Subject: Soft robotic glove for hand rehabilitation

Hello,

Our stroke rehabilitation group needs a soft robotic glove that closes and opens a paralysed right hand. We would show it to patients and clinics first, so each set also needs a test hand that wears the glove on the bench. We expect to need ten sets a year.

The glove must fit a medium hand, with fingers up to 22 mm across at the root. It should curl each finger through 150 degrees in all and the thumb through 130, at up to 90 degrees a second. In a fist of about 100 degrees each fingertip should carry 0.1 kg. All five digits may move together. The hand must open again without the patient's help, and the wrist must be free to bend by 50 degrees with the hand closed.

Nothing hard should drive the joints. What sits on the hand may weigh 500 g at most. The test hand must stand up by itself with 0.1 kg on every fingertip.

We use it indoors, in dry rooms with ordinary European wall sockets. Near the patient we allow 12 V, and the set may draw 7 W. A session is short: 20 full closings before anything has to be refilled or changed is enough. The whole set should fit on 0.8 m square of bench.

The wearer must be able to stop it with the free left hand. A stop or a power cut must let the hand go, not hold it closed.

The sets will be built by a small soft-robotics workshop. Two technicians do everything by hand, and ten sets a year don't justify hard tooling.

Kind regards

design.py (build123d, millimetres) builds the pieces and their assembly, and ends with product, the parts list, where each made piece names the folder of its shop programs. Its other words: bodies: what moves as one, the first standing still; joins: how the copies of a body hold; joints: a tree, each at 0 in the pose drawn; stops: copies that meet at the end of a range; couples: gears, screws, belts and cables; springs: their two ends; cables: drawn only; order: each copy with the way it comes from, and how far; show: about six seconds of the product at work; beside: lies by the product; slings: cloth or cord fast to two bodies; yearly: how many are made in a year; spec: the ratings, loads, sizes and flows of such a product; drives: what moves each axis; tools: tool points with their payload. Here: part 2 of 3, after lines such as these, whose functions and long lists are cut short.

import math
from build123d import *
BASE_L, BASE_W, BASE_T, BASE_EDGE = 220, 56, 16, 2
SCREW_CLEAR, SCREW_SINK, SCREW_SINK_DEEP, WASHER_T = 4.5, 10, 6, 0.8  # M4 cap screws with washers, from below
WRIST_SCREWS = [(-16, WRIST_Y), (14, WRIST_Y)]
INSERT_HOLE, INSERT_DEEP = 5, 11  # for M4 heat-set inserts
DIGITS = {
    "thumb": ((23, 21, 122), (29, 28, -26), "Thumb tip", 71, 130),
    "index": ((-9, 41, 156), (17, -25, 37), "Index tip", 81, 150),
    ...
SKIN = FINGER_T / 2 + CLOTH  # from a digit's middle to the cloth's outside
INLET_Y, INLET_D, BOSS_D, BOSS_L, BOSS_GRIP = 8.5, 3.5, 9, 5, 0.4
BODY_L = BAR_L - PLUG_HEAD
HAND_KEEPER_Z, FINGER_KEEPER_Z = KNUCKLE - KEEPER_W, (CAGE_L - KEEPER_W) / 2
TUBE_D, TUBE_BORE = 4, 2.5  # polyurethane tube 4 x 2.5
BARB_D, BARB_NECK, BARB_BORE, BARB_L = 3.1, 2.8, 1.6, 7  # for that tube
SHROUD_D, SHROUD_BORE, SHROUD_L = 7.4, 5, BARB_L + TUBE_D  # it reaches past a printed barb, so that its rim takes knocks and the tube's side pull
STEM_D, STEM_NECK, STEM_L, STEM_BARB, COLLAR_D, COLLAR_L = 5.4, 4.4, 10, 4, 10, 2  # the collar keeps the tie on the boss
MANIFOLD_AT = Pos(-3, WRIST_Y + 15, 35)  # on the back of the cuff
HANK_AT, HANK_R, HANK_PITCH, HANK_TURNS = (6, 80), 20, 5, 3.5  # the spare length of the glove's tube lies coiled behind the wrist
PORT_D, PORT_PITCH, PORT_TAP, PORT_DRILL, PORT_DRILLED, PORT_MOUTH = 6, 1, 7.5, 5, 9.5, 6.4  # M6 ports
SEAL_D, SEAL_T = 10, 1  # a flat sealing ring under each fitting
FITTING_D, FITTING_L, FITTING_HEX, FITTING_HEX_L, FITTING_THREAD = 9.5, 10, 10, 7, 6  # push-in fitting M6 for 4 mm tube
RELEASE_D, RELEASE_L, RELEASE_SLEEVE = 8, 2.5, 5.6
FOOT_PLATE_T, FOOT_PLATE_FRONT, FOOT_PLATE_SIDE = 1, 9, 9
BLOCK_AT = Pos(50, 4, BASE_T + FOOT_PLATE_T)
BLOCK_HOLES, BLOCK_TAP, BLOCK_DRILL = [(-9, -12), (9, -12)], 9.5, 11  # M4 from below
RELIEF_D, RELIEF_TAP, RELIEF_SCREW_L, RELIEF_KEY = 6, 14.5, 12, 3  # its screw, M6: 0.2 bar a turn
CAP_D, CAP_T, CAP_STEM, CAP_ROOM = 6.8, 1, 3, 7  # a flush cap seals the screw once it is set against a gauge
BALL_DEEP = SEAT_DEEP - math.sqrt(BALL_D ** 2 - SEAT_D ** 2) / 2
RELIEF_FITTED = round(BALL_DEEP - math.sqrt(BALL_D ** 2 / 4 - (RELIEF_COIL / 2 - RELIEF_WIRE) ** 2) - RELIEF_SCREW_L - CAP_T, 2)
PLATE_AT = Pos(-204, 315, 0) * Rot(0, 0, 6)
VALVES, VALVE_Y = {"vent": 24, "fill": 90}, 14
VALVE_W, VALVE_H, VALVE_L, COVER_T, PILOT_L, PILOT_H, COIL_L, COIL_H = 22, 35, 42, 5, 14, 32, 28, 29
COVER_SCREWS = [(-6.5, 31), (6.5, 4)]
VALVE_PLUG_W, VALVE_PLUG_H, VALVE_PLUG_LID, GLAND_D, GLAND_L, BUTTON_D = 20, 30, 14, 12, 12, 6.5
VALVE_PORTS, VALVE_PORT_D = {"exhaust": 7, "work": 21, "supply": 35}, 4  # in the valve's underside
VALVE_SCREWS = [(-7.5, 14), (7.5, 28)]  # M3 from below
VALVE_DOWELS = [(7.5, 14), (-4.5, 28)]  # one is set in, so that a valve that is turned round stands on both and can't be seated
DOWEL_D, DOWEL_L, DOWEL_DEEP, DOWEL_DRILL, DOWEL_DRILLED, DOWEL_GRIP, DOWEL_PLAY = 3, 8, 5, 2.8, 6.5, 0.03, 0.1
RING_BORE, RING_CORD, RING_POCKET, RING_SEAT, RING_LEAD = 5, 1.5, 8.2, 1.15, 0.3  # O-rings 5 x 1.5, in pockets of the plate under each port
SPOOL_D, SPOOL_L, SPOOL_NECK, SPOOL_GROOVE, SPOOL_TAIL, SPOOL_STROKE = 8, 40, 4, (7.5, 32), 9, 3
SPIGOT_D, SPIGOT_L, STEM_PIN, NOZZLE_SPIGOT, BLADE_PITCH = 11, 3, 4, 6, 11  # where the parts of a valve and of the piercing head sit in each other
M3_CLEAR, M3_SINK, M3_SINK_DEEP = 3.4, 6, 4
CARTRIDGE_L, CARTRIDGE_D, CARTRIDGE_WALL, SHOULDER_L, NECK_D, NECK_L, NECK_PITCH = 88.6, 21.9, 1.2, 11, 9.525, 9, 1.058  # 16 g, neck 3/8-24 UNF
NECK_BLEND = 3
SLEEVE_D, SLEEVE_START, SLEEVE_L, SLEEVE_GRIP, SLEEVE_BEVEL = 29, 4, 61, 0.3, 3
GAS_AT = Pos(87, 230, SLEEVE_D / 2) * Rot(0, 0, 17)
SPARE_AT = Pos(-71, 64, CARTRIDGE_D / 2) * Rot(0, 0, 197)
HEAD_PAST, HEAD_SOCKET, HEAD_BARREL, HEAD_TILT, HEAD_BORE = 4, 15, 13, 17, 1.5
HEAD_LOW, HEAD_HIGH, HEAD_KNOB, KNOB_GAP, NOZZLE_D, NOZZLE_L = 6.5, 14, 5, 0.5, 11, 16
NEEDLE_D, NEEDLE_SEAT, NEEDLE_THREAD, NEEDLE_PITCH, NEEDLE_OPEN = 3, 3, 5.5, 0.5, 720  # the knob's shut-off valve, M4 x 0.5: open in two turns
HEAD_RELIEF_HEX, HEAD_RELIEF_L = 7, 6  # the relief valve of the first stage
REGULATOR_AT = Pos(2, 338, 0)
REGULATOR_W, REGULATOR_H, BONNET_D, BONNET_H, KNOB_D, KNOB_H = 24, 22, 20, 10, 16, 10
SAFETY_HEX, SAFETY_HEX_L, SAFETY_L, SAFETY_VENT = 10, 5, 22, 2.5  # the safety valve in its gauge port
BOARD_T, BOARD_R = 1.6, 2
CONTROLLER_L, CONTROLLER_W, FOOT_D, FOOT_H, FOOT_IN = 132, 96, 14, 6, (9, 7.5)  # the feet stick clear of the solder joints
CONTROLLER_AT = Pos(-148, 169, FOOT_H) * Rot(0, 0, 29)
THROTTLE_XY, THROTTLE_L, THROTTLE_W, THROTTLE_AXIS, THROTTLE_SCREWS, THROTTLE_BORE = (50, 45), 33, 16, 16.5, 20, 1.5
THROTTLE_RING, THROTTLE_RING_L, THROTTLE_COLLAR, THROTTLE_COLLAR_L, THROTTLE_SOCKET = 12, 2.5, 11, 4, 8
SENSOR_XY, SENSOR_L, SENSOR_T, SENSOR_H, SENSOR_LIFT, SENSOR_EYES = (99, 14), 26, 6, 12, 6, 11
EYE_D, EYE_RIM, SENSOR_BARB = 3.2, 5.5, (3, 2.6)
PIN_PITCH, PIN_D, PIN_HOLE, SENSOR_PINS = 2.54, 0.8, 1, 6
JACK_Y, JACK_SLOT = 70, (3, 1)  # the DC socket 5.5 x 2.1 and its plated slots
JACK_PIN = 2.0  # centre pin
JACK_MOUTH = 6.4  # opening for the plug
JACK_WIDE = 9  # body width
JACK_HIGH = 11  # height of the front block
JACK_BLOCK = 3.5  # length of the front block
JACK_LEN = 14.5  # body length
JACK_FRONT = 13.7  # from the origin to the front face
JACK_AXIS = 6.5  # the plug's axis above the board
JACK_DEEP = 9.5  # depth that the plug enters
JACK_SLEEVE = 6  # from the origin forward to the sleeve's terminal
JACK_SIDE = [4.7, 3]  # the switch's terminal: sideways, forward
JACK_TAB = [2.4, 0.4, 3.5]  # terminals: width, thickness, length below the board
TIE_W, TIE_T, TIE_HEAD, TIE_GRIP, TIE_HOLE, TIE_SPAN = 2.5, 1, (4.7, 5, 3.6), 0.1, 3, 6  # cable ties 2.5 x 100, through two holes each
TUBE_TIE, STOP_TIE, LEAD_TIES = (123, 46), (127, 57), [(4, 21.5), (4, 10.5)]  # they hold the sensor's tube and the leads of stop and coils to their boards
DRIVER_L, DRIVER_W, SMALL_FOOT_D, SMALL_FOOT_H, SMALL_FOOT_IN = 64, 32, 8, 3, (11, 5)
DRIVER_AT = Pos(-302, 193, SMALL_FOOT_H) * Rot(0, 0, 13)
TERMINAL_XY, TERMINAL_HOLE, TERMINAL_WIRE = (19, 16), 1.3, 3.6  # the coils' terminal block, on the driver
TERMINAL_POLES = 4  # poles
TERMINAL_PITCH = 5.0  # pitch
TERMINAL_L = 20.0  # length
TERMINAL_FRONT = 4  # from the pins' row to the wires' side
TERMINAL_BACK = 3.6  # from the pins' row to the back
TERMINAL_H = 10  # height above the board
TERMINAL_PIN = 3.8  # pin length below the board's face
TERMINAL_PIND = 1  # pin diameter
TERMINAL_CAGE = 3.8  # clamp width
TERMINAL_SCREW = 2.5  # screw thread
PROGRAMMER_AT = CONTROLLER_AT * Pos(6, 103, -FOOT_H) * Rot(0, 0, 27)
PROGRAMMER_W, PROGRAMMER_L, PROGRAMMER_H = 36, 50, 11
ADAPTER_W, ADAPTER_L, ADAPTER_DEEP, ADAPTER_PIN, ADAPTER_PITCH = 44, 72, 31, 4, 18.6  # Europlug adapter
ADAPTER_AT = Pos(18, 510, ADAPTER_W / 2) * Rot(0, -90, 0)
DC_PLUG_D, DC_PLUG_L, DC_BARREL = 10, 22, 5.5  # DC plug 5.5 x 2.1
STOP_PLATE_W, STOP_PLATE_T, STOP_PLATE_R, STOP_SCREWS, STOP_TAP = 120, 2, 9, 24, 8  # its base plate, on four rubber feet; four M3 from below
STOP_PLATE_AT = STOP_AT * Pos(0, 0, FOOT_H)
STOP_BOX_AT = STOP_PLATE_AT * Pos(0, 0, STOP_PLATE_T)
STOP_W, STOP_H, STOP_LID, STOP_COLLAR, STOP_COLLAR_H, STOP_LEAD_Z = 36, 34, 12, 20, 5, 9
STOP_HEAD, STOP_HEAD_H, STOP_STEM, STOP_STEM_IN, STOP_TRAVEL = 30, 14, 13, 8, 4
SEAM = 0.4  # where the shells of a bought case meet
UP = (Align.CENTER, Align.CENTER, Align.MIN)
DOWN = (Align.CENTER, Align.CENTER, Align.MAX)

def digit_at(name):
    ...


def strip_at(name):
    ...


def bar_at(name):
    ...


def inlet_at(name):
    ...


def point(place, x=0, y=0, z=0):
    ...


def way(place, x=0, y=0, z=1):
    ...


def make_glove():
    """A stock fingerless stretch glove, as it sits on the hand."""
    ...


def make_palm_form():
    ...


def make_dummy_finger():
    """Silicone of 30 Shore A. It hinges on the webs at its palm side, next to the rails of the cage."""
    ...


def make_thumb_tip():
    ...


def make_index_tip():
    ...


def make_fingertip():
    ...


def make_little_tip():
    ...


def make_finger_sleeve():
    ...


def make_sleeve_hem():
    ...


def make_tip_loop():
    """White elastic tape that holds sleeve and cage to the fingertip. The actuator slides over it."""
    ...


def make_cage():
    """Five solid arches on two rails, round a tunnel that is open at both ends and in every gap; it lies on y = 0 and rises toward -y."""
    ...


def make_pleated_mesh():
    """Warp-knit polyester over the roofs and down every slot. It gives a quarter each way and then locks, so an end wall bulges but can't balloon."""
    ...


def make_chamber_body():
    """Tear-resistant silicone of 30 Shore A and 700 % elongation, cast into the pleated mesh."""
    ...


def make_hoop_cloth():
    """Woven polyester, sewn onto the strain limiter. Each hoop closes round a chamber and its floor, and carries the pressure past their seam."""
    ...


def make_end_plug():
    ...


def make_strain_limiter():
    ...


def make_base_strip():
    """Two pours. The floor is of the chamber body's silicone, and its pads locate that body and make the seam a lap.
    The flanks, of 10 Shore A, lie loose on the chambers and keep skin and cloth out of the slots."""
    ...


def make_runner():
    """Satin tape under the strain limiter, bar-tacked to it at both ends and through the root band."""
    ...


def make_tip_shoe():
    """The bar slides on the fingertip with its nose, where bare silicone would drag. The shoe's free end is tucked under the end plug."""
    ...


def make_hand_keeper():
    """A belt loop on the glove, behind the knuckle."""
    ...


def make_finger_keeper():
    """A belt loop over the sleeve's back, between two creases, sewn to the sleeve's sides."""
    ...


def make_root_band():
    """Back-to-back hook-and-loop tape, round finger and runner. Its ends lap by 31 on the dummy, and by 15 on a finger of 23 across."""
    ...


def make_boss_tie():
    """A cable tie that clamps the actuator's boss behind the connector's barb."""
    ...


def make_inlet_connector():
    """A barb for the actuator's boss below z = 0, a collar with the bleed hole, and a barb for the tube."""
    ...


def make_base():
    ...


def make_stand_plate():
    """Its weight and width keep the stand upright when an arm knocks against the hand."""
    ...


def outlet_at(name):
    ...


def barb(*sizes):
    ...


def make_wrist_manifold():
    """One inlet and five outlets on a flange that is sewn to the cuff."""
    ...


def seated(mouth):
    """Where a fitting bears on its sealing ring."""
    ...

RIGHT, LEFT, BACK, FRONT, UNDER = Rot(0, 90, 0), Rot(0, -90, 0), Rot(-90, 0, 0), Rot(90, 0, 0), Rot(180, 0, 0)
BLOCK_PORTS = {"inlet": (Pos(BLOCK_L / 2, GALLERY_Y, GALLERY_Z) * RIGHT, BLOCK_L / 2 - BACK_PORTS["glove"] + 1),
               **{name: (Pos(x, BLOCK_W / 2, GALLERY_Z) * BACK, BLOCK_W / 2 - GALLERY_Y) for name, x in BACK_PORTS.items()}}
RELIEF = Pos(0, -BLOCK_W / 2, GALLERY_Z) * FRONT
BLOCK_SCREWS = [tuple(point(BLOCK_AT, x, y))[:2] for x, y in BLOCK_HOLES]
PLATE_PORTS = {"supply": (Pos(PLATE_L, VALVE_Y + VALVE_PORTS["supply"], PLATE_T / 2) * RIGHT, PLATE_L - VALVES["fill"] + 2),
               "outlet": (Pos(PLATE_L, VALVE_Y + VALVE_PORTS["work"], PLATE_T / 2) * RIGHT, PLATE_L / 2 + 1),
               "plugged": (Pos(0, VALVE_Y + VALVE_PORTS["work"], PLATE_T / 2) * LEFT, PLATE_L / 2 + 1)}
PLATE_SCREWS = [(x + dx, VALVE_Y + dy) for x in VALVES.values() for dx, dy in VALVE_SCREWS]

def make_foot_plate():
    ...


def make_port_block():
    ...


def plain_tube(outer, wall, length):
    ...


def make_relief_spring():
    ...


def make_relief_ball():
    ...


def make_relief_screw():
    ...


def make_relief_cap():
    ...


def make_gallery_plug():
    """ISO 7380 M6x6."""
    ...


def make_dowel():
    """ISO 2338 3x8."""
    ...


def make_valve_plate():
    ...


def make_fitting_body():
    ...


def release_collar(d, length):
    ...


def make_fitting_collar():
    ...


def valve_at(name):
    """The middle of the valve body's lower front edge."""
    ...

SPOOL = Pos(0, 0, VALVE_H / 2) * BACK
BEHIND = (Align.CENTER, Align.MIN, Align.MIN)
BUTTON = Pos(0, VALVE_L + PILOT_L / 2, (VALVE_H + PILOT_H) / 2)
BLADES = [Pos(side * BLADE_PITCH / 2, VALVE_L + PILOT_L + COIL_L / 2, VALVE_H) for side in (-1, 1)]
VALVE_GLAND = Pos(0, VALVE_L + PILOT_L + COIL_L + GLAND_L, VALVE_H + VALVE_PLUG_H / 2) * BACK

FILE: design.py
def make_valve_body():
    with BuildPart() as body:
        Box(VALVE_W, VALVE_L, VALVE_H, align=BEHIND)
        fillet(body.edges().filter_by(Axis.Y), 0.8)
        with Locations(SPOOL):
            Cylinder(SPOOL_D / 2, VALVE_L, align=UP, mode=Mode.SUBTRACT)
        with Locations(SPOOL * Pos(0, 0, VALVE_L)):
            Cylinder(SPIGOT_D / 2, SPIGOT_L, align=DOWN, mode=Mode.SUBTRACT)
        with Locations(*[(0, y) for y in VALVE_PORTS.values()]):
            Cylinder(VALVE_PORT_D / 2, VALVE_H / 2, align=UP, mode=Mode.SUBTRACT)
        with Locations(*VALVE_DOWELS):
            Cylinder((DOWEL_D + DOWEL_PLAY) / 2, DOWEL_L / 2, align=UP, mode=Mode.SUBTRACT)
        with Locations(*VALVE_SCREWS):
            Cylinder(3 / 2, 10, align=UP, mode=Mode.SUBTRACT)
        with Locations(*[Pos(x, 0, z) * BACK for x, z in COVER_SCREWS]):
            Cylinder(3 / 2, 7, align=UP, mode=Mode.SUBTRACT)
    return body.part


def make_valve_cover():
    with BuildPart() as cover:
        with Locations((0, -COVER_T)):
            Box(VALVE_W, COVER_T, VALVE_H, align=BEHIND)
        fillet(cover.edges().filter_by(Axis.Y), 0.8)
        with Locations(*[Pos(x, -COVER_T, z) * FRONT for x, z in COVER_SCREWS]):
            CounterBoreHole(M3_CLEAR / 2, M3_SINK / 2, COVER_T / 2)
    return cover.part


def make_valve_coil():
    """The block that holds the return spring, the coil behind it and the coil's nut."""
    with BuildPart() as coil:
        with Locations((0, VALVE_L, (VALVE_H - PILOT_H) / 2)):
            Box(VALVE_W, PILOT_L, PILOT_H, align=BEHIND)
        with Locations((0, VALVE_L + PILOT_L, VALVE_H - COIL_H)):
            Box(VALVE_W, COIL_L, COIL_H, align=BEHIND)
        with Locations(SPOOL * Pos(0, 0, VALVE_L + PILOT_L + COIL_L)):
            Cylinder(7, 5, align=UP)
        with Locations(SPOOL * Pos(0, 0, VALVE_L)):
            Cylinder(SPIGOT_D / 2, SPIGOT_L, align=DOWN)
        with Locations(SPOOL):
            Cylinder(SPOOL_D / 2, SPOOL_L + SPOOL_TAIL + SPOOL_STROKE, align=UP, mode=Mode.SUBTRACT)
        with Locations(BUTTON):
            Cylinder(STEM_PIN / 2, 2 * SPIGOT_L, align=DOWN, mode=Mode.SUBTRACT)
        with Locations(*BLADES):
            Box(0.8, 6.3, 8, align=UP)
    return coil.part


def make_valve_button():
    with BuildPart() as button:
        with Locations(BUTTON):
            Cylinder(BUTTON_D / 2, 3, align=UP)
            Cylinder(STEM_PIN / 2, 2 * SPIGOT_L, align=DOWN)
        fillet(button.edges().sort_by(Axis.Z)[-1], 0.8)
    return button.part


def make_valve_plug():
    """Plug EN 175301-803, form B, with its cable gland."""
    with BuildPart() as plug:
        with Locations((0, VALVE_L + PILOT_L, VALVE_H)):
            Box(VALVE_PLUG_W, COIL_L, VALVE_PLUG_H, align=BEHIND)
        fillet([e for e in plug.edges() if e.center().Z > VALVE_H + 1], 2.5)
        with Locations((0, VALVE_L + PILOT_L + COIL_L / 2, VALVE_H + VALVE_PLUG_H)):
            Cone(5, 3.5, 2, align=UP)  # the head of its screw
            with Locations((0, 0, -VALVE_PLUG_LID)):
                add(seam(VALVE_PLUG_W, COIL_L, 2.5), mode=Mode.SUBTRACT)
        with Locations(VALVE_GLAND):
            Cylinder(GLAND_D / 2, GLAND_L, align=DOWN)
            Cylinder(4.2 / 2, GLAND_L, align=DOWN, mode=Mode.SUBTRACT)
        with Locations(*BLADES):
            Box(0.8, 6.3, 8, align=UP, mode=Mode.SUBTRACT)
    return plug.part


def make_valve_spool():
    with BuildPart() as spool:
        Cylinder(SPOOL_NECK / 2, SPOOL_L + SPOOL_TAIL, align=UP)
        for start, end in ((0, SPOOL_GROOVE[0]), (SPOOL_GROOVE[1], SPOOL_L)):
            with Locations((0, 0, start)):
                Cylinder(SPOOL_D / 2 - 0.015, end - start, align=UP)
    return spool.part


def make_valve_spring():
    return plain_tube(SPOOL_D - 1.5, 0.5, SPOOL_TAIL + SPOOL_STROKE)


def make_cartridge():
    def flask(wall):
        r, neck, shoulder = CARTRIDGE_D / 2 - wall, NECK_D / 2 - wall, CARTRIDGE_L - NECK_L - SHOULDER_L
        with BuildSketch(Plane.XZ) as half:
            with BuildLine():
                Polyline((neck, CARTRIDGE_L - NECK_L), (neck, CARTRIDGE_L - wall), (0, CARTRIDGE_L - wall), (0, wall), (r, wall), (r, shoulder), close=True)
            make_face()
            fillet(half.vertices().group_by(Axis.X)[-1].sort_by(Axis.Y)[-1], CARTRIDGE_D / 2 + 4 - wall)
            fillet(half.vertices().group_by(Axis.Y)[0].sort_by(Axis.X)[-1], r - 2)
            fillet(half.vertices().group_by(Axis.Y)[-2], NECK_BLEND + wall)
        return half.sketch
    with BuildPart() as cartridge:
        revolve(flask(0), axis=Axis.Z)
        revolve(flask(CARTRIDGE_WALL), axis=Axis.Z, mode=Mode.SUBTRACT)
    return cartridge.part


def make_cartridge_sleeve():
    with BuildPart() as sleeve:
        Cylinder(SLEEVE_D / 2, SLEEVE_L, align=UP)
        chamfer(sleeve.edges().filter_by(GeomType.CIRCLE), SLEEVE_BEVEL)
        Cylinder((CARTRIDGE_D - SLEEVE_GRIP) / 2, SLEEVE_L, align=UP, mode=Mode.SUBTRACT)
    return sleeve.part


HEAD_AT = GAS_AT * Pos(CARTRIDGE_L + HEAD_PAST, 0, 0)
BARREL = Rot(0, -HEAD_TILT, 0)
NOZZLE_AT = HEAD_AT * BARREL * Pos(0, 0, HEAD_HIGH)
HEAD_KNOB_AT = HEAD_AT * BARREL * Pos(0, 0, -HEAD_LOW - KNOB_GAP)


def make_head_body():
    with BuildPart() as head:
        with Locations(LEFT):
            Cylinder(HEAD_SOCKET / 2, HEAD_PAST + NECK_L - 1, align=UP)
        with Locations(BARREL * Pos(0, 0, -HEAD_LOW)):
            Cylinder(HEAD_BARREL / 2, HEAD_LOW + HEAD_HIGH, align=UP)
            Cylinder(STEM_PIN / 2, HEAD_LOW + NEEDLE_SEAT, align=UP, mode=Mode.SUBTRACT)
        with Locations(BARREL * Pos(0, 0, HEAD_HIGH)):
            Cylinder(NOZZLE_SPIGOT / 2, SPIGOT_L, align=UP)
        with BuildSketch(Plane(BARREL * Pos(0, 0, HEAD_HIGH - HEAD_RELIEF_HEX / 2 - 1) * BACK)):
            RegularPolygon(HEAD_RELIEF_HEX / 2, 6, major_radius=False)
        extrude(amount=HEAD_BARREL / 2 + HEAD_RELIEF_L)
        with Locations(LEFT * Pos(0, 0, HEAD_PAST)):
            Cylinder(NECK_D / 2, NECK_L, align=UP, mode=Mode.SUBTRACT)
            Cylinder(HEAD_BORE / 2, HEAD_PAST, align=DOWN, mode=Mode.SUBTRACT)
        with Locations(BARREL * Pos(0, 0, -HEAD_BORE)):
            Cylinder(HEAD_BORE / 2 + 0.25, HEAD_BORE + HEAD_HIGH + SPIGOT_L, align=UP, mode=Mode.SUBTRACT)
    return head.part


def make_head_knob():
    """Its needle shuts the cartridge off, ahead of the first stage. The stem's O-ring is left undrawn."""
    with BuildPart() as knob:
        Cylinder(NOZZLE_D / 2, HEAD_KNOB, align=DOWN)
        fillet(knob.edges().sort_by(Axis.Z)[0], 1.5)
        with PolarLocations(NOZZLE_D / 2 + 0.3, 10):
            Cylinder(0.8, HEAD_KNOB, align=DOWN, mode=Mode.SUBTRACT)
        Cylinder(STEM_PIN / 2, NEEDLE_THREAD, align=UP)
        Cylinder(NEEDLE_D / 2, KNOB_GAP + HEAD_LOW + NEEDLE_SEAT, align=UP)
    return knob.part


def make_head_nozzle():
    with BuildPart() as nozzle:
        Cylinder(NOZZLE_D / 2, NOZZLE_L, align=UP)
        chamfer(nozzle.edges().sort_by(Axis.Z)[-1], 1)
        Cylinder(NOZZLE_SPIGOT / 2, SPIGOT_L, align=UP, mode=Mode.SUBTRACT)
        with Locations((0, 0, NOZZLE_L)):
            for d, depth in ((RELEASE_SLEEVE, 4), (TUBE_D, FITTING_L), (TUBE_BORE, NOZZLE_L)):
                Cylinder(d / 2, depth, align=DOWN, mode=Mode.SUBTRACT)
    return nozzle.part


REGULATOR_PORTS = {"inlet": Pos(REGULATOR_W / 2, 0, REGULATOR_H / 2) * RIGHT, "outlet": Pos(-REGULATOR_W / 2, 0, REGULATOR_H / 2) * LEFT,
                   "gauge": Pos(0, REGULATOR_W / 2, REGULATOR_H / 2) * BACK}
PLUGGED, GAUGE_PORT = PLATE_AT * PLATE_PORTS["plugged"][0], REGULATOR_AT * REGULATOR_PORTS["gauge"]
FITTINGS = [*[BLOCK_AT * mouth for mouth, _ in BLOCK_PORTS.values()], *[PLATE_AT * PLATE_PORTS[name][0] for name in ("supply", "outlet")],
            *[REGULATOR_AT * REGULATOR_PORTS[name] for name in ("inlet", "outlet")]]


def make_regulator():
    """The second stage."""
    with BuildPart() as regulator:
        Box(REGULATOR_W, REGULATOR_W, REGULATOR_H, align=UP)
        chamfer(regulator.edges().filter_by(Axis.Z), 3)
        with Locations((0, 0, REGULATOR_H)):
            Cylinder(BONNET_D / 2, BONNET_H, align=UP)
        with BuildSketch(Plane.XY.offset(REGULATOR_H + BONNET_H)):
            Circle(KNOB_D / 2)
            with PolarLocations(KNOB_D / 2 + 0.5, 12):
                Circle(1.2, mode=Mode.SUBTRACT)
        extrude(amount=KNOB_H)
        with Locations(*REGULATOR_PORTS.values()):
            Cylinder(PORT_D / 2, PORT_TAP, align=DOWN, mode=Mode.SUBTRACT)
            Cylinder(TUBE_BORE / 2, REGULATOR_W / 2, align=DOWN, mode=Mode.SUBTRACT)
    return regulator.part


def make_safety_valve():
    """It guards the solenoid valves and their plate against a regulator that creeps. Its poppet and spring are left undrawn."""
    with BuildPart() as valve:
        Cylinder(FITTING_D / 2, SAFETY_L, align=UP)
        Cylinder(PORT_D / 2, FITTING_THREAD, align=DOWN)
        chamfer([valve.edges().sort_by(Axis.Z)[k] for k in (0, -1)], 0.5)
        with BuildSketch():
            RegularPolygon(SAFETY_HEX / 2, 6, major_radius=False)
        extrude(amount=SAFETY_HEX_L)
        Cylinder(TUBE_BORE / 2, 2 * FITTING_THREAD, mode=Mode.SUBTRACT)
        with Locations(Pos(0, 0, SAFETY_L / 2) * RIGHT):
            Cylinder(SAFETY_VENT / 2, SAFETY_HEX, mode=Mode.SUBTRACT)
    return valve.part


THROTTLE_AT = CONTROLLER_AT * Pos(*THROTTLE_XY, BOARD_T)
THROTTLE_ENDS = {"inlet": Pos(THROTTLE_L / 2, 0, THROTTLE_AXIS) * RIGHT, "outlet": Pos(-THROTTLE_L / 2, 0, THROTTLE_AXIS) * LEFT}
THROTTLE_HOLES = [(THROTTLE_XY[0] + side * THROTTLE_SCREWS / 2, THROTTLE_XY[1]) for side in (-1, 1)]


def make_throttle_body():
    with BuildPart() as body:
        Box(THROTTLE_L, THROTTLE_W, THROTTLE_AXIS + THROTTLE_W / 2, align=UP)
        fillet(body.edges().filter_by(Axis.X).group_by(Axis.Z)[-1], THROTTLE_W / 3)
        with Locations(Pos(0, THROTTLE_W / 2, THROTTLE_AXIS - 2) * BACK):
            Cylinder(4, 9, align=UP)  # the needle's knob
        with Locations(*THROTTLE_ENDS.values()):
            Cylinder(TUBE_D / 2, THROTTLE_SOCKET, align=DOWN, mode=Mode.SUBTRACT)
            Cylinder(RELEASE_SLEEVE / 2, 4 - THROTTLE_RING_L, align=DOWN, mode=Mode.SUBTRACT)
            Cylinder(THROTTLE_BORE / 2, THROTTLE_L / 2, align=DOWN, mode=Mode.SUBTRACT)
        with GridLocations(THROTTLE_SCREWS, 0, 2, 1):
            Cylinder(3 / 2, 8, align=UP, mode=Mode.SUBTRACT)
    return body.part


def make_throttle_ring():
    return plain_tube(THROTTLE_RING, (THROTTLE_RING - RELEASE_SLEEVE) / 2, THROTTLE_RING_L)


def make_throttle_collar():
    return release_collar(THROTTLE_COLLAR, THROTTLE_COLLAR_L)


# ---------------------------------------------------------------- boards and what stands on them
SENSOR_AT = CONTROLLER_AT * Pos(*SENSOR_XY, BOARD_T)
SENSOR_PORT = Pos(0, SENSOR_T / 2, SENSOR_LIFT + SENSOR_H / 2) * BACK
SENSOR_HOLES = [(SENSOR_XY[0] + (k - (SENSOR_PINS - 1) / 2) * PIN_PITCH, SENSOR_XY[1]) for k in range(SENSOR_PINS)]
JACK_AT = CONTROLLER_AT * Pos(CONTROLLER_L - JACK_FRONT, JACK_Y, BOARD_T) * Rot(0, 0, 90)
DC_PLUG_AT = JACK_AT * Pos(0, -JACK_FRONT, JACK_AXIS) * FRONT
# centre pin, sleeve and switch: x, y and how the slot is turned
JACK_SLOTS = [(CONTROLLER_L - JACK_FRONT + ahead, JACK_Y + side, turn) for side, ahead, turn in ((0, 0, 90), (0, JACK_SLEEVE, 90), (*JACK_SIDE, 0))]
TUBE_TIE_AT, STOP_TIE_AT = (CONTROLLER_AT * Pos(*tie, BOARD_T) for tie in (TUBE_TIE, STOP_TIE))
LEAD_TIES_AT = [DRIVER_AT * Pos(x, y, BOARD_T) for x, y in LEAD_TIES]
CONTROLLER_TIE_HOLES, LEAD_TIE_HOLES = ([(x, y + side * TIE_SPAN / 2) for x, y in ties for side in (-1, 1)] for ties in ([TUBE_TIE, STOP_TIE], LEAD_TIES))
TERMINAL_AT = DRIVER_AT * Pos(*TERMINAL_XY, BOARD_T) * Rot(0, 0, -90)
TERMINAL_WAYS = [(k - (TERMINAL_POLES - 1) / 2) * TERMINAL_PITCH for k in range(TERMINAL_POLES)]
TERMINAL_HOLES = [(TERMINAL_XY[0], TERMINAL_XY[1] - x) for x in TERMINAL_WAYS]
SENSOR_EYE_AT = [Pos(side * SENSOR_EYES / 2, -SENSOR_T / 2, SENSOR_LIFT + SENSOR_H / 2) * FRONT for side in (-1, 1)]


def bare_board(length, width, holes, slots=()):
    with BuildPart() as board:
        with BuildSketch():
            RectangleRounded(length, width, BOARD_R, align=(Align.MIN, Align.MIN))
            for d, places in holes:
                with Locations(*places):
                    Circle(d / 2, mode=Mode.SUBTRACT)
            for x, y, turn in slots:
                with Locations((x, y)):
                    SlotOverall(*JACK_SLOT, rotation=turn, mode=Mode.SUBTRACT)
        extrude(amount=BOARD_T)
    return board.part


def make_controller_board():
    return bare_board(CONTROLLER_L, CONTROLLER_W, [(3.2, THROTTLE_HOLES), (PIN_HOLE, SENSOR_HOLES), (TIE_HOLE, CONTROLLER_TIE_HOLES)], JACK_SLOTS)


def make_driver_board():
    return bare_board(DRIVER_L, DRIVER_W, [(TERMINAL_HOLE, TERMINAL_HOLES), (TIE_HOLE, LEAD_TIE_HOLES)])


def corners(length, width, inset):
    return [Pos(x, y) for x in (inset[0], length - inset[0]) for y in (inset[1], width - inset[1])]


def make_cable_tie():
    """Drawn tight round a tube or lead of 4 mm and the board under it."""
    high = BOARD_T + TUBE_D - TIE_GRIP
    with BuildPart() as tie:
        with BuildSketch(Plane.YZ), Locations((0, high / 2 - BOARD_T)):
            RectangleRounded(TIE_SPAN + TIE_T, high + 2 * TIE_T, 2 * TIE_T)
            RectangleRounded(TIE_SPAN - TIE_T, high, TIE_T, mode=Mode.SUBTRACT)
        extrude(amount=TIE_W / 2, both=True)
        with Locations((0, 0, TUBE_D - TIE_GRIP)):
            Box(*TIE_HEAD, align=UP)
    return tie.part


def make_terminal_housing():
    with BuildPart() as housing:
        with BuildSketch(Plane.YZ):
            Polygon((-TERMINAL_FRONT, 0), (-TERMINAL_FRONT, 6.4), (-TERMINAL_FRONT + 1.4, TERMINAL_H), (TERMINAL_BACK - 0.4, TERMINAL_H), (TERMINAL_BACK, 6.4), (TERMINAL_BACK, 0), align=None)
        extrude(amount=TERMINAL_L / 2, both=True)
        with GridLocations(TERMINAL_PITCH, 1, TERMINAL_POLES, 1):
            with Locations((0, -TERMINAL_FRONT, 1.2)):  # room for the clamp, open to the wire
                Box(TERMINAL_CAGE, TERMINAL_FRONT + 2.4, 5.2, align=(Align.CENTER, Align.MIN, Align.MIN), mode=Mode.SUBTRACT)
            with Locations((0, 0, 6)):
                Cylinder(1.9, TERMINAL_H, align=(Align.CENTER, Align.CENTER, Align.MIN), mode=Mode.SUBTRACT)
            Cylinder(TERMINAL_PIND / 2 + 0.05, 4, mode=Mode.SUBTRACT)
    return housing.part


def make_terminal_clamps():
    with BuildPart() as clamps:
        with GridLocations(TERMINAL_PITCH, 1, TERMINAL_POLES, 1):
            with Locations((0, 0, 1.2)):
                Box(TERMINAL_CAGE, 4.8, 5.2, align=(Align.CENTER, Align.CENTER, Align.MIN))
            with Locations((0, 0, 2)):  # the wire's way through
                Box(TERMINAL_CAGE - 1.4, 6, 3.2, align=(Align.CENTER, Align.CENTER, Align.MIN), mode=Mode.SUBTRACT)
            with Locations((0, 0, 4)):
                Cylinder(TERMINAL_SCREW / 2 + 0.03, 4, align=(Align.CENTER, Align.CENTER, Align.MIN), mode=Mode.SUBTRACT)
            with Locations((0, 0, -TERMINAL_PIN)):
                Cylinder(TERMINAL_PIND / 2, TERMINAL_PIN + 1.5, align=(Align.CENTER, Align.CENTER, Align.MIN))
    return clamps.part


def make_terminal_screws():
    with BuildPart() as screws:
        with GridLocations(TERMINAL_PITCH, 1, TERMINAL_POLES, 1):
            with Locations((0, 0, 4.6)):
                Cylinder(TERMINAL_SCREW / 2, 2, align=(Align.CENTER, Align.CENTER, Align.MIN))
            with Locations((0, 0, 6.4)):
                Cylinder(1.8, 1.8, align=(Align.CENTER, Align.CENTER, Align.MIN))
            with Locations((0, 0, 8.2)):
                Box(4, 0.6, 1.6, mode=Mode.SUBTRACT)
    return screws.part


def make_sensor_case():
    with BuildPart() as case:
        with BuildSketch(Plane.XZ), Locations((0, SENSOR_LIFT + SENSOR_H / 2)):
            RectangleRounded(SENSOR_L, SENSOR_H, 3)
        extrude(amount=SENSOR_T / 2, both=True)
        with Locations(SENSOR_PORT):
            add(barb(*SENSOR_BARB))
            with Locations((0, 0, BARB_L)):
                Cylinder(BARB_BORE / 2, BARB_L + SENSOR_T / 2, align=DOWN, mode=Mode.SUBTRACT)
        with Locations(*SENSOR_EYE_AT):
            Cylinder(EYE_D / 2, SENSOR_T, align=DOWN, mode=Mode.SUBTRACT)
    return case.part


def make_sensor_eyelet():
    with BuildPart() as eyelet:
        Cylinder(EYE_RIM / 2, 0.5, align=UP)
        Cylinder(EYE_D / 2, SENSOR_T, align=DOWN)
        Cylinder(EYE_D / 2 - 0.3, 3 * SENSOR_T, mode=Mode.SUBTRACT)
    return eyelet.part


def make_sensor_pins():
    with BuildPart() as pins:
        with Locations((0, 0, SENSOR_LIFT)):
            Box(SENSOR_PINS * PIN_PITCH, 1.5, 1, align=DOWN)
            with GridLocations(PIN_PITCH, 0, SENSOR_PINS, 1):
                Box(1.4, PIN_D, SENSOR_LIFT, align=DOWN)
                Cylinder(PIN_D / 2 - 0.01, SENSOR_LIFT + BOARD_T + 1.5, align=DOWN)
    return pins.part


def seam(length, width, radius):
    with BuildPart() as groove:
        with BuildSketch():
            Rectangle(length + 1, width + 1)
            RectangleRounded(length - 2 * SEAM, width - 2 * SEAM, radius - SEAM, mode=Mode.SUBTRACT)
        extrude(amount=SEAM / 2, both=True)
    return groove.part


def make_programmer():
    with BuildPart() as case:
        Box(PROGRAMMER_W, PROGRAMMER_L, PROGRAMMER_H, align=BEHIND)
        fillet(case.edges().filter_by(Axis.Z), 3)
        fillet(case.edges().group_by(Axis.Z)[-1], 1)
        with Locations((0, 0, PROGRAMMER_H / 2)):
            Box(6 * PIN_PITCH + 0.5, 12, PIN_PITCH + 0.5, mode=Mode.SUBTRACT)  # its six-way socket
        with Locations((0, PROGRAMMER_L, PROGRAMMER_H / 2)):
            Box(7.7, 12, 3.9, mode=Mode.SUBTRACT)  # USB mini-B
        with Locations((0, PROGRAMMER_L / 2, PROGRAMMER_H / 2)):
            add(seam(PROGRAMMER_W, PROGRAMMER_L, 3), mode=Mode.SUBTRACT)
    return case.part


STOP_LEAD = Pos(0, STOP_W / 2 + GLAND_L, STOP_LEAD_Z) * BACK
STOP_HOLES = [(x * STOP_SCREWS / 2, y * STOP_SCREWS / 2) for x in (-1, 1) for y in (-1, 1)]


def make_stop_plate():
    """On its rubber feet the stop neither tips nor skids under a blow 38 degrees off upright, or 29 on the head's rim."""
    with BuildPart() as plate:
        with BuildSketch():
            RectangleRounded(STOP_PLATE_W, STOP_PLATE_W, STOP_PLATE_R)
            with Locations(*STOP_HOLES):
                Circle(M3_CLEAR / 2, mode=Mode.SUBTRACT)
        extrude(amount=STOP_PLATE_T)
    return plate.part


def make_stop_box():
    with BuildPart() as box:
        Box(STOP_W, STOP_W, STOP_H, align=UP)
        fillet(box.edges().filter_by(Axis.Z), 4)
        fillet(box.edges().group_by(Axis.Z)[-1], 2)
        with Locations((0, 0, STOP_H - STOP_LID)):
            add(seam(STOP_W, STOP_W, 4), mode=Mode.SUBTRACT)
        with Locations((0, 0, STOP_H)):
            Cylinder(STOP_COLLAR / 2, STOP_COLLAR_H, align=UP)
        with Locations((0, 0, STOP_H + STOP_COLLAR_H)):
            Cylinder(STOP_STEM / 2 + 0.1, STOP_STEM_IN + STOP_TRAVEL + 1, align=DOWN, mode=Mode.SUBTRACT)
        with Locations(STOP_LEAD):
            Cylinder(GLAND_D / 2, GLAND_L, align=DOWN)
            Cylinder(4.2 / 2, GLAND_L, align=DOWN, mode=Mode.SUBTRACT)
        with Locations(*STOP_HOLES):
            Cylinder(3 / 2, STOP_TAP, align=UP, mode=Mode.SUBTRACT)
    return box.part


def make_stop_head():
    with BuildPart() as head:
        Cylinder(STOP_HEAD / 2, STOP_HEAD_H, align=UP)
        fillet(head.edges().group_by(Axis.Z)[-1], STOP_HEAD_H / 2)
        Cylinder(STOP_STEM / 2, STOP_TRAVEL + STOP_STEM_IN, align=DOWN)
    return head.part


ADAPTER_LEAD = Pos(0, -ADAPTER_L / 2 - 10, ADAPTER_DEEP / 2) * FRONT


def make_adapter():
    with BuildPart() as case:
        Box(ADAPTER_W, ADAPTER_L, ADAPTER_DEEP, align=UP)
        fillet(case.edges().filter_by(Axis.Z), 6)
        fillet(case.faces().sort_by(Axis.Z)[-1].edges(), 3)
        with BuildSketch() as nose:
            Polygon((17.6, 0), (12.6, 6.8), (-12.6, 6.8), (-17.6, 0), (-12.6, -6.8), (12.6, -6.8), align=None)
            fillet(nose.vertices(), 2)
        extrude(amount=-17)
        with GridLocations(ADAPTER_PITCH, 0, 2, 1):
            Cylinder(ADAPTER_PIN / 2, 36, align=DOWN)
        with Locations(ADAPTER_LEAD):
            Cone(3.8, 2.8, 10, align=DOWN)
    return case.part

def make_jack_body():
    back = JACK_LEN - JACK_FRONT
    with BuildPart() as body:
        with Locations((0, JACK_BLOCK / 2 - JACK_FRONT, JACK_HIGH / 2)):
            Box(JACK_WIDE, JACK_BLOCK, JACK_HIGH)
        with Locations((0, back, JACK_AXIS / 2)):
            Box(JACK_WIDE, JACK_LEN - 1, JACK_AXIS, align=(Align.CENTER, Align.MAX, Align.CENTER))
        with Locations(Location((0, back, JACK_AXIS), (90, 0, 0))):
            Cylinder(0.9 * (JACK_HIGH - JACK_AXIS), JACK_LEN - 1, align=UP)  # round back
        with Locations(Location((0, -JACK_FRONT, JACK_AXIS), (90, 0, 0))):
            Cylinder(JACK_MOUTH / 2, JACK_DEEP, align=DOWN, mode=Mode.SUBTRACT)
        side, ahead = JACK_SIDE
        with Locations((side, -ahead, 0)):
            Box(2 * JACK_TAB[1], JACK_TAB[0], 2 * JACK_TAB[2], mode=Mode.SUBTRACT)  # room for the switch's terminal
    return body.part


def make_jack_metal():
    wide, thick, long = JACK_TAB
    side, ahead = JACK_SIDE
    with BuildPart() as metal:
        with Locations(Location((0, JACK_DEEP - JACK_FRONT, JACK_AXIS), (90, 0, 0))):
            Cylinder(JACK_PIN / 2, JACK_DEEP - 1, align=UP)
            fillet(metal.edges().group_by(Axis.Y)[0], 0.3 * JACK_PIN)
        with Locations((0, 0, -long / 2), (0, -JACK_SLEEVE, -long / 2)):
            Box(wide, thick, long)
        with Locations((side, -ahead, 0)):
            Box(thick, wide, 2 * long)
    return metal.part


def make_dc_plug():
    with BuildPart() as plug:
        Cone(DC_PLUG_D / 2, DC_PLUG_D / 2 - 1.5, DC_PLUG_L, align=UP)
        Cylinder(DC_BARREL / 2, JACK_DEEP, align=DOWN)
        Cylinder(JACK_PIN / 2, JACK_DEEP, align=DOWN, mode=Mode.SUBTRACT)  # its contact springs close on the pin
    return plug.part


# ---------------------------------------------------------------- screws and other standard parts
def screw(d, length, head, high, socket):
    with BuildPart() as part:
        Cylinder(d / 2, length, align=DOWN)
        Cylinder(head / 2, high, align=UP)
        chamfer([part.edges().sort_by(Axis.Z)[k] for k in (0, -1)], d / 10)
        with BuildSketch(Plane.XY.offset(high)):
            RegularPolygon(socket / 2, 6, major_radius=False)
        extrude(amount=-high / 2, mode=Mode.SUBTRACT)
    return part.part


def make_pan_screw():
    """ISO 7045 M3x8."""
    with BuildPart() as part:
        Cylinder(5.6 / 2, 2.4, align=UP)
        fillet(part.edges().sort_by(Axis.Z)[-1], 1.3)
        Cylinder(3 / 2, 8, align=DOWN)
        with Locations(Pos(0, 0, 2.4), Pos(0, 0, 2.4) * Rot(0, 0, 90)):
            Box(3, 0.7, 1.3, align=DOWN, mode=Mode.SUBTRACT)
    return part.part


def heat_set_insert(d, hole, length):
    with BuildPart() as insert:
        Cylinder(hole / 2, length, align=DOWN)
        Cylinder(d / 2, length, align=DOWN, mode=Mode.SUBTRACT)
    return insert.part


def o_ring(bore, cord):
    with BuildPart() as ring:
        Torus((bore + cord) / 2, cord / 2)
    return ring.part


def make_washer():
    """ISO 7089 M4."""
    return plain_tube(9, (9 - 4.3) / 2, WASHER_T)


def foot(d, high):
    with BuildPart() as part:
        Cone(0.42 * d, d / 2, high, align=DOWN)
    return part.part


# ---------------------------------------------------------------- tubes
def in_collar(floor):
    """Where a tube's end lies, and how far it runs straight from there."""
    return floor, FITTING_L + RELEASE_L + 2


def in_fitting(mouth):
    return in_collar(seated(mouth))


def on_barb(root):
    return root, BARB_L + 1


def in_shroud(name):
    return outlet_at(name), SHROUD_L + 1


def in_throttle(end):
    return THROTTLE_AT * THROTTLE_ENDS[end] * Pos(0, 0, -THROTTLE_SOCKET), THROTTLE_SOCKET + THROTTLE_RING_L + THROTTLE_COLLAR_L + 2


def to_finger(name, *through):
    return in_shroud(name), through, on_barb(inlet_at(name) * Pos(0, 0, COLLAR_L))


LYING = TUBE_D / 2 + 0.6
HANK = [(HANK_AT[0] + HANK_R * math.cos(k * math.pi / 3), HANK_AT[1] + HANK_R * math.sin(k * math.pi / 3), LYING + HANK_PITCH * k / 6) for k in range(int(6 * HANK_TURNS) + 1)]
TUBES = {  # from, through, to
    "Gas tube": (in_collar(NOZZLE_AT * Pos(0, 0, NOZZLE_L - FITTING_L)),
                 [(159, 258, 66), (154, 261, 80), (146, 268, 93), (135, 282, 98), (120, 302, 94), (101, 322, 79), (74, 334, 50), (53, 338, 23)],
                 in_fitting(REGULATOR_AT * REGULATOR_PORTS["inlet"])),
    "Supply tube": (in_fitting(REGULATOR_AT * REGULATOR_PORTS["outlet"]), [(-42, 344, 9), (-63, 371, 6)], in_fitting(PLATE_AT * PLATE_PORTS["supply"][0])),
    "Valve tube": (in_fitting(PLATE_AT * PLATE_PORTS["outlet"][0]), [(-62, 356, 6), (-55, 335, 10), (-67, 300, 23), (-84, 268, 25)], in_throttle("inlet")),
    "Main tube": (in_throttle("outlet"),
                  [(-172, 213, 25), (-196, 212, 25), (-212, 201, 22), (-210, 184, 17), (-198, 170, 13), (-178, 149, 7), (-160, 128, 3.5), (-141, 105, LYING),
                   (-110, 89, LYING), (-74, 96, LYING), (-56, 118, 6), (-41, 143, 14), (-26, 168, 24), (0, 178, 22), (28, 168, 8), (56, 155, LYING), (100, 145, LYING),
                   (145, 126, LYING), (180, 88, LYING), (168, 42, 10), (120, 17, 21)],
                  in_fitting(BLOCK_AT * BLOCK_PORTS["inlet"][0])),
    "Sensor tube": (in_fitting(BLOCK_AT * BLOCK_PORTS["sensor"][0]),
                    [(52, 66, 19), (43, 108, 4), (34, 142, LYING), (16, 165, LYING), (4, 190, LYING), (-2, 225, 4), (-12, 262, 5), (-34, 277, 8), *[point(TUBE_TIE_AT, x, 0, TUBE_D / 2) for x in (9, 3, -3)],
                     point(SENSOR_AT, 5, 25, 9)], on_barb(SENSOR_AT * SENSOR_PORT)),
    "Glove tube": (in_fitting(BLOCK_AT * BLOCK_PORTS["glove"][0]), [(37, 56, 16), *HANK], in_shroud("supply")),
    # The five finger tubes bow out behind the hand, with slack for a closed hand on a wrist that is bent by 60 degrees
    "Thumb tube": to_finger("thumb", (21, 80, 34), (6, 91, 52)),
    "Index tube": to_finger("index", (3, 80, 34), (7, 104, 78)),
    "Middle tube": to_finger("middle", (-5, 80, 34), (-14, 97, 77)),
    "Ring tube": to_finger("ring", (-6, 79, 46), (-21, 87, 80)),
    "Little tube": to_finger("little", (-15, 76, 44), (-18, 77, 65)),
}


def tube_path(name):
    (start, lead_in), through, (end, lead_out) = TUBES[name]
    a, b = point(start, z=lead_in), point(end, z=lead_out)
    curve = Edge.make_spline([a, *map(Vector, through), b], tangents=[way(start), -way(end)], scale=False)
    spans = len(through) + 1
    return Wire([Edge.make_line(point(start), a), *[curve.trim(k / spans, (k + 1) / spans) for k in range(spans)], Edge.make_line(b, point(end))])


def make_tube(name):
    with BuildPart() as tube:
        with BuildSketch(Plane(TUBES[name][0][0])):
            Circle(TUBE_D / 2)
            Circle(TUBE_BORE / 2, mode=Mode.SUBTRACT)
        sweep(path=tube_path(name))
    return tube.part


if __name__ == "__main__":
    finger, tip, sleeve, hem, cage = make_dummy_finger(), make_fingertip(), make_finger_sleeve(), make_sleeve_hem(), make_cage()
    limiter, strip, hoops, bar, plug = make_strain_limiter(), make_base_strip(), make_hoop_cloth(), make_chamber_body(), make_end_plug()
    connector, boss_tie, loop, band = make_inlet_connector(), make_boss_tie(), make_tip_loop(), make_root_band()
    mesh, runner, shoe, hand_keeper, finger_keeper = make_pleated_mesh(), make_runner(), make_tip_shoe(), make_hand_keeper(), make_finger_keeper()
    fitting, collar, cartridge, washer, tie = make_fitting_body(), make_fitting_collar(), make_cartridge(), make_washer(), make_cable_tie()
    insert, dowel, ring, seal = heat_set_insert(4, INSERT_HOLE, 8), make_dowel(), o_ring(RING_BORE, RING_CORD), plain_tube(SEAL_D, (SEAL_D - PORT_D) / 2 - 0.1, SEAL_T)
    m4, m3, pan, big_foot, small_foot = screw(4, 20, 7, 4, 3), screw(3, 20, 5.5, 3, 2.5), make_pan_screw(), foot(FOOT_D, FOOT_H), foot(SMALL_FOOT_D, SMALL_FOOT_H)
    valve_body, cover, coil, button, valve_plug = make_valve_body(), make_valve_cover(), make_valve_coil(), make_valve_button(), make_valve_plug()
    spool, valve_spring, throttle_ring, throttle_collar, eyelet = make_valve_spool(), make_valve_spring(), make_throttle_ring(), make_throttle_collar(), make_sensor_eyelet()
    valves = [valve_at(name) for name in VALVES]
    assembly = Compound(children=[
        Location() * make_base(),  # Base-1
        Location() * make_stand_plate(),  # Stand plate-1
        Location() * make_palm_form(),  # Palm form-1
        *[Pos(x, y, BASE_T) * UNDER * insert for x, y in WRIST_SCREWS],  # Insert
        *[Pos(x, y, SCREW_SINK_DEEP) * UNDER * washer for x, y in WRIST_SCREWS + BLOCK_SCREWS],  # Washer
        *[Pos(x, y, SCREW_SINK_DEEP - WASHER_T) * UNDER * m4 for x, y in WRIST_SCREWS + BLOCK_SCREWS],  # Base screw
        Location() * make_glove(),  # Glove-1
        *[digit_at(n) * finger for n in DIGITS],  # Dummy finger
        digit_at("thumb") * make_thumb_tip(),  # Thumb tip-1
        digit_at("index") * make_index_tip(),  # Index tip-1
        *[digit_at(n) * tip for n in ("middle", "ring")],  # Fingertip
        digit_at("little") * make_little_tip(),  # Little tip-1
        *[digit_at(n) * sleeve for n in DIGITS],  # Finger sleeve
        *[digit_at(n) * hem for n in DIGITS],  # Sleeve hem
        *[digit_at(n) * Pos(0, -SKIN, 0) * cage for n in DIGITS],  # Cage
        *[strip_at(n) * limiter for n in DIGITS],  # Strain limiter
        *[strip_at(n) * strip for n in DIGITS],  # Base strip
        *[strip_at(n) * hoops for n in DIGITS],  # Hoop cloth
        *[bar_at(n) * bar for n in DIGITS],  # Chamber body
        *[bar_at(n) * mesh for n in DIGITS],  # Pleated mesh
        *[bar_at(n) * Pos(0, 0, BODY_L) * plug for n in DIGITS],  # End plug
        *[inlet_at(n) * connector for n in DIGITS],  # Inlet connector
        *[bar_at(n) * Pos(0, INLET_Y, -(BOSS_L + TIE_W) / 2) * boss_tie for n in DIGITS],  # Boss tie
        *[digit_at(n) * loop for n in DIGITS],  # Tip loop
        *[digit_at(n) * band for n in DIGITS],  # Root band
        *[strip_at(n) * runner for n in DIGITS],  # Runner
        *[strip_at(n) * shoe for n in DIGITS],  # Tip shoe
        *[digit_at(n) * Pos(0, 0, HAND_KEEPER_Z) * hand_keeper for n in DIGITS],  # Hand keeper
        *[digit_at(n) * Pos(0, 0, FINGER_KEEPER_Z) * finger_keeper for n in DIGITS],  # Finger keeper
        MANIFOLD_AT * make_wrist_manifold(),  # Wrist manifold-1
        BLOCK_AT * Pos(0, 0, -FOOT_PLATE_T) * make_foot_plate(),  # Foot plate-1
        BLOCK_AT * make_port_block(),  # Port block-1
        BLOCK_AT * RELIEF * Pos(0, 0, -BALL_DEEP) * make_relief_ball(),  # Relief ball-1
        BLOCK_AT * RELIEF * Pos(0, 0, -CAP_T - RELIEF_SCREW_L - RELIEF_FITTED) * make_relief_spring(),  # Relief spring-1
        BLOCK_AT * RELIEF * Pos(0, 0, -CAP_T) * make_relief_screw(),  # Relief screw-1
        BLOCK_AT * RELIEF * Pos(0, 0, -CAP_T) * make_relief_cap(),  # Relief cap-1
        *[at * seal for at in (*FITTINGS, PLUGGED, GAUGE_PORT)],  # Port seal
        *[seated(at) * fitting for at in FITTINGS],  # Fitting
        *[seated(at) * Pos(0, 0, FITTING_L) * collar for at in FITTINGS],  # Fitting collar
        PLATE_AT * make_valve_plate(),  # Valve plate-1
        seated(PLUGGED) * make_gallery_plug(),  # Gallery plug-1
        *[at * Pos(x, y, -DOWEL_DEEP) * dowel for at in valves for x, y in VALVE_DOWELS],  # Valve dowel
        *[at * Pos(0, y, -RING_SEAT / 2) * ring for at in valves for y in VALVE_PORTS.values()],  # Port ring
        *[at * valve_body for at in valves],  # Valve body
        *[at * cover for at in valves],  # Valve cover
        *[at * Pos(x, -COVER_T / 2, z) * FRONT * pan for at in valves for x, z in COVER_SCREWS],  # Cover screw
        *[at * coil for at in valves],  # Valve coil
        *[at * button for at in valves],  # Valve button
        *[at * valve_plug for at in valves],  # Valve plug
        *[at * SPOOL * spool for at in valves],  # Valve spool
        *[at * SPOOL * Pos(0, 0, SPOOL_L) * valve_spring for at in valves],  # Valve spring
        *[PLATE_AT * Pos(x, y, M3_SINK_DEEP) * UNDER * m3 for x, y in PLATE_SCREWS],  # Valve screw
        GAS_AT * RIGHT * cartridge,  # Cartridge-1
        SPARE_AT * RIGHT * cartridge,  # Cartridge-2
        GAS_AT * RIGHT * Pos(0, 0, SLEEVE_START) * make_cartridge_sleeve(),  # Cartridge sleeve-1
        HEAD_AT * make_head_body(),  # Head body-1
        HEAD_KNOB_AT * make_head_knob(),  # Head knob-1
        NOZZLE_AT * make_head_nozzle(),  # Head nozzle-1
        NOZZLE_AT * Pos(0, 0, NOZZLE_L) * release_collar(NOZZLE_D - 2, RELEASE_L),  # Head collar-1
        REGULATOR_AT * make_regulator(),  # Regulator-1
        seated(GAUGE_PORT) * make_safety_valve(),  # Safety valve-1
        CONTROLLER_AT * make_controller_board(),  # Controller board-1
        *[CONTROLLER_AT * at * big_foot for at in corners(CONTROLLER_L, CONTROLLER_W, FOOT_IN)],  # Foot
        THROTTLE_AT * make_throttle_body(),  # Throttle-1
        *[THROTTLE_AT * at * throttle_ring for at in THROTTLE_ENDS.values()],  # Throttle ring
        *[THROTTLE_AT * at * Pos(0, 0, THROTTLE_RING_L) * throttle_collar for at in THROTTLE_ENDS.values()],  # Throttle collar
        *[CONTROLLER_AT * Pos(x, y) * UNDER * pan for x, y in THROTTLE_HOLES],  # Throttle screw
        SENSOR_AT * make_sensor_case(),  # Pressure sensor-1
        *[SENSOR_AT * at * eyelet for at in SENSOR_EYE_AT],  # Sensor eyelet
        SENSOR_AT * make_sensor_pins(),  # Sensor pins-1
        JACK_AT * make_jack_body(),  # DC jack-1
        JACK_AT * make_jack_metal(),  # DC jack contacts-1
        DC_PLUG_AT * make_dc_plug(),  # DC plug-1
        ADAPTER_AT * make_adapter(),  # Adapter-1
        DRIVER_AT * make_driver_board(),  # Driver board-1
        *[DRIVER_AT * at * small_foot for at in corners(DRIVER_L, DRIVER_W, SMALL_FOOT_IN)],  # Small foot
        TERMINAL_AT * make_terminal_housing(),  # Terminal block-1
        TERMINAL_AT * make_terminal_clamps(),  # Terminal clamps-1
        TERMINAL_AT * make_terminal_screws(),  # Terminal screws-1
        *[at * tie for at in (TUBE_TIE_AT, *LEAD_TIES_AT, STOP_TIE_AT)],  # Cable tie
        PROGRAMMER_AT * make_programmer(),  # Programmer-1
        STOP_PLATE_AT * make_stop_plate(),  # Stop plate-1
        *[STOP_PLATE_AT * Pos(x, y) * UNDER * pan for x, y in STOP_HOLES],  # Stop screw
        *[STOP_PLATE_AT * Pos(-STOP_PLATE_W / 2, -STOP_PLATE_W / 2) * at * big_foot for at in corners(STOP_PLATE_W, STOP_PLATE_W, (STOP_PLATE_R, STOP_PLATE_R))],  # Stop foot
        STOP_BOX_AT * make_stop_box(),  # Stop box-1
        STOP_BOX_AT * Pos(0, 0, STOP_H + STOP_COLLAR_H + STOP_TRAVEL) * make_stop_head(),  # Stop head-1
        Location() * make_tube("Gas tube"),  # Gas tube-1
        Location() * make_tube("Supply tube"),  # Supply tube-1
        Location() * make_tube("Valve tube"),  # Valve tube-1
        Location() * make_tube("Main tube"),  # Main tube-1
        Location() * make_tube("Sensor tube"),  # Sensor tube-1
        Location() * make_tube("Glove tube"),  # Glove tube-1
        Location() * make_tube("Thumb tube"),  # Thumb tube-1
        Location() * make_tube("Index tube"),  # Index tube-1
        Location() * make_tube("Middle tube"),  # Middle tube-1
        Location() * make_tube("Ring tube"),  # Ring tube-1
        Location() * make_tube("Little tube"),  # Little tube-1
    ])

# ---------------------------------------------------------------- the product
WHITE_SILICONE, CLEAR_SILICONE, WHITE, BLUE, RED = "#f4f2f0 rubber", "#e6dfd0 rubber", "#f2f0ea plastic", "#2238b8 plastic", "#b8202c plastic"
WHITE_CLOTH, PALE_CLOTH = "#f4f2f0 fabric", "#e6dfd0 fabric"
VALVE = "solenoid valve 3/2 for a sub-base, direct acting, 0 to 2 bar, 12 V 3 W, with plug"
FITTING = "push-in fitting M6, 4 mm tube, with outside and inside hexagon, 10 bar"
HEAD = "piercing head for 3/8-24 cartridges with shut-off needle valve, first-stage regulator, 70 bar to 6 bar, and built-in relief valve 8 bar, 4 mm push-in outlet"
STOP = "short-body emergency stop in a box with cable gland and four M3 inserts, mushroom 30, latching, twist release, 2 NC contacts, 24 V 3 A"
# The throttle slows the filling only: its check valve lets the gas out freely, however the needle is set.
THROTTLE = "one-way flow control valve, push-in ends for 4 mm tube, 10 bar"
SENSOR = "gauge pressure sensor 0 to 200 kPa, 5 V, amplified, six pins in line"
TERMINAL = "terminal block, 4 poles, pcb 5.00 mm, 2.5 mm2, 300 V, 10 A"
JACK = "DC barrel socket 5.5 x 2.1, for boards, 24 V 2.5 A"
TIPS = ["Thumb tip-1", "Index tip-1", "Fingertip-1", "Fingertip-2", "Little tip-1"]
X, Y, Z = Vector(1, 0, 0), Vector(0, 1, 0), Vector(0, 0, 1)


def made(name, material, finish, **more):
    return {name: {"folder": name.lower().replace(" ", "_"), "material": material, "finish": finish, **more}}


def bought(name, what, material, finish, grams, **more):
    return {name: {"bought": what, "material": material, "finish": finish, "grams": grams, **more}}


def thread(d, pitch, mouth, length, male=False):
    return {"male": male, "d": d, "pitch": pitch, "from": point(mouth), "to": point(mouth, z=-length)}


def copies(name, *numbers):
    return [f"{name}-{k}" for k in numbers]


def put(what, direction=None, travel=30):
    step = {"put": [what] if isinstance(what, str) else what}
    return step if direction is None else {**step, "from": direction, "travel": travel}


pieces = {
    **made("Base", "oak", "oak"),
    **made("Stand plate", "steel", "#33363a paint"),
    **made("Palm form", "PA12", WHITE),
    **made("Dummy finger", "silicone", WHITE_SILICONE),
    **made("Thumb tip", "PA12", "#f1edcf plastic"), **made("Index tip", "PA12", WHITE), **made("Fingertip", "PA12", WHITE), **made("Little tip", "PA12", WHITE),
    **made("Finger sleeve", "fabric", "black fabric"), **made("Sleeve hem", "fabric", "black fabric"), **made("Tip loop", "fabric", WHITE_CLOTH), **made("Root band", "fabric", WHITE_CLOTH),
    **made("Cage", "silicone", WHITE_SILICONE), **made("Strain limiter", "fabric", PALE_CLOTH), **made("Hoop cloth", "fabric", PALE_CLOTH),
    **made("Chamber body", "silicone", CLEAR_SILICONE), **made("Base strip", "silicone", CLEAR_SILICONE),
    **made("End plug", "silicone", CLEAR_SILICONE), **made("Pleated mesh", "fabric", PALE_CLOTH),
    **made("Runner", "fabric", PALE_CLOTH), **made("Tip shoe", "fabric", PALE_CLOTH),
    **made("Hand keeper", "fabric", "black fabric"), **made("Finger keeper", "fabric", "black fabric"),
    **made("Stop plate", "aluminium 5052-H32", "aluminium"),
    **made("Inlet connector", "acetal (POM)", WHITE),
    **made("Wrist manifold", "resin", WHITE),
    **made("Foot plate", "acetal (POM)", WHITE),
    **made("Port block", "acetal (POM)", "#e8e2d4 plastic", threads=[
        thread(RELIEF_D, 1, RELIEF * Pos(0, 0, -CAP_T), RELIEF_TAP - CAP_T), *[thread(4, 0.7, Pos(x, y) * UNDER, BLOCK_TAP) for x, y in BLOCK_HOLES],
        *[thread(PORT_D, PORT_PITCH, mouth, PORT_TAP) for mouth, _ in BLOCK_PORTS.values()]]),
    **made("Relief spring", "stainless steel 304", "stainless steel"),
    **made("Valve plate", "acetal (POM)", "#dcd9c6 plastic", threads=[thread(PORT_D, PORT_PITCH, mouth, PORT_TAP) for mouth, _ in PLATE_PORTS.values()]),
    **made("Controller board", "FR4", "#2f5a2c plastic"),
    **made("Driver board", "FR4", "#a82c2c plastic"),
    **bought("Glove", "fingerless stretch glove, right hand, size M", "fabric", "black fabric", 20),
    "Insert": {"bought": "INSERT M4x8"}, "Base screw": {"bought": "ISO4762 M4x20"}, "Valve screw": {"bought": "ISO4762 M3x20"},
    "Throttle screw": {"bought": "ISO7045 M3x8"}, "Gallery plug": {"bought": "ISO7380 M6x6"}, "Washer": {"bought": "ISO7089 M4"}, "Valve dowel": {"bought": "ISO2338 3x8"},
    **bought("Port seal", "flat sealing ring 6 x 10 x 1, polyamide, for M6", "PA6", WHITE, 0.06),
    **bought("Relief ball", "valve ball 4, NBR 80 Shore A", "rubber NBR", "black rubber", 0.04),
    **bought("Relief cap", "cover cap for a 3 mm hexagon socket", "PA6", "#d9cfb4 plastic", 0.07),
    "Port ring": {"bought": "ORING 5x1.5", "material": "rubber NBR"}, "Foot": {"bought": "FOOT 14x6"}, "Small foot": {"bought": "FOOT 8x3"},
    "Stop screw": {"bought": "ISO7045 M3x8"}, "Stop foot": {"bought": "FOOT 14x6"},
    **bought("Relief screw", "self-locking nylon set screw M6 x 12", "PA6", "#d9cfb4 plastic", 0.3, threads=[thread(RELIEF_D, 1, Pos(), RELIEF_SCREW_L, True)]),
    **bought("Cable tie", "cable tie 2.5 x 100, nylon, 80 N", "pa66", "black plastic", 0.3, flexible=True),
    **bought("Boss tie", "cable tie 2.5 x 100, nylon, 80 N", "pa66", WHITE, 0.2, flexible=True),
    **bought("Fitting", FITTING, "brass", "nickel", 4.5, threads=[thread(PORT_D, PORT_PITCH, Pos(), FITTING_THREAD, True)]),
    **bought("Fitting collar", FITTING, "acetal (POM)", "#27305e plastic", 0.2),
    **bought("Valve body", VALVE, "aluminium", "aluminium", 78, threads=[*[thread(3, 0.5, Pos(x, y) * UNDER, 10) for x, y in VALVE_SCREWS],
                                                                        *[thread(3, 0.5, Pos(x, 0, z) * FRONT, 7) for x, z in COVER_SCREWS]]),
    **bought("Valve cover", VALVE, "PA6", "black plastic", 4), **bought("Cover screw", VALVE, "steel", "zinc steel", 0.8, threads=[thread(3, 0.5, Pos(), 8, True)]),
    **bought("Valve coil", VALVE, "PA6 over copper", "black plastic", 75), **bought("Valve button", VALVE, "acetal (POM)", RED, 0.2),
    **bought("Valve plug", VALVE, "PA6", "#231d1a plastic", 16), **bought("Valve spool", VALVE, "stainless steel 430", "stainless steel", 9),
    **bought("Valve spring", VALVE, "stainless steel 304", "stainless steel", 0.3),
    **bought("Cartridge", "carbon dioxide cartridge 16 g, neck 3/8-24 UNF", "steel", "brass", 56, threads=[thread(NECK_D, NECK_PITCH, Pos(0, 0, CARTRIDGE_L), NECK_L, True)]),
    **bought("Cartridge sleeve", "foam sleeve for a 16 g cartridge", "foam", "#b8202c foam", 3),
    **bought("Head body", HEAD, "aluminium", "aluminium", 22, threads=[thread(NECK_D, NECK_PITCH, LEFT * Pos(0, 0, HEAD_PAST + NECK_L - 1), NECK_L - 1),
                                                                       thread(STEM_PIN, NEEDLE_PITCH, BARREL * Pos(0, 0, -HEAD_LOW) * UNDER, NEEDLE_THREAD)]),
    **bought("Head knob", HEAD, "aluminium", "#b8202c paint", 2, threads=[thread(STEM_PIN, NEEDLE_PITCH, Pos(0, 0, NEEDLE_THREAD), NEEDLE_THREAD, True)]),
    **bought("Head nozzle", HEAD, "aluminium", "#b8202c paint", 4),
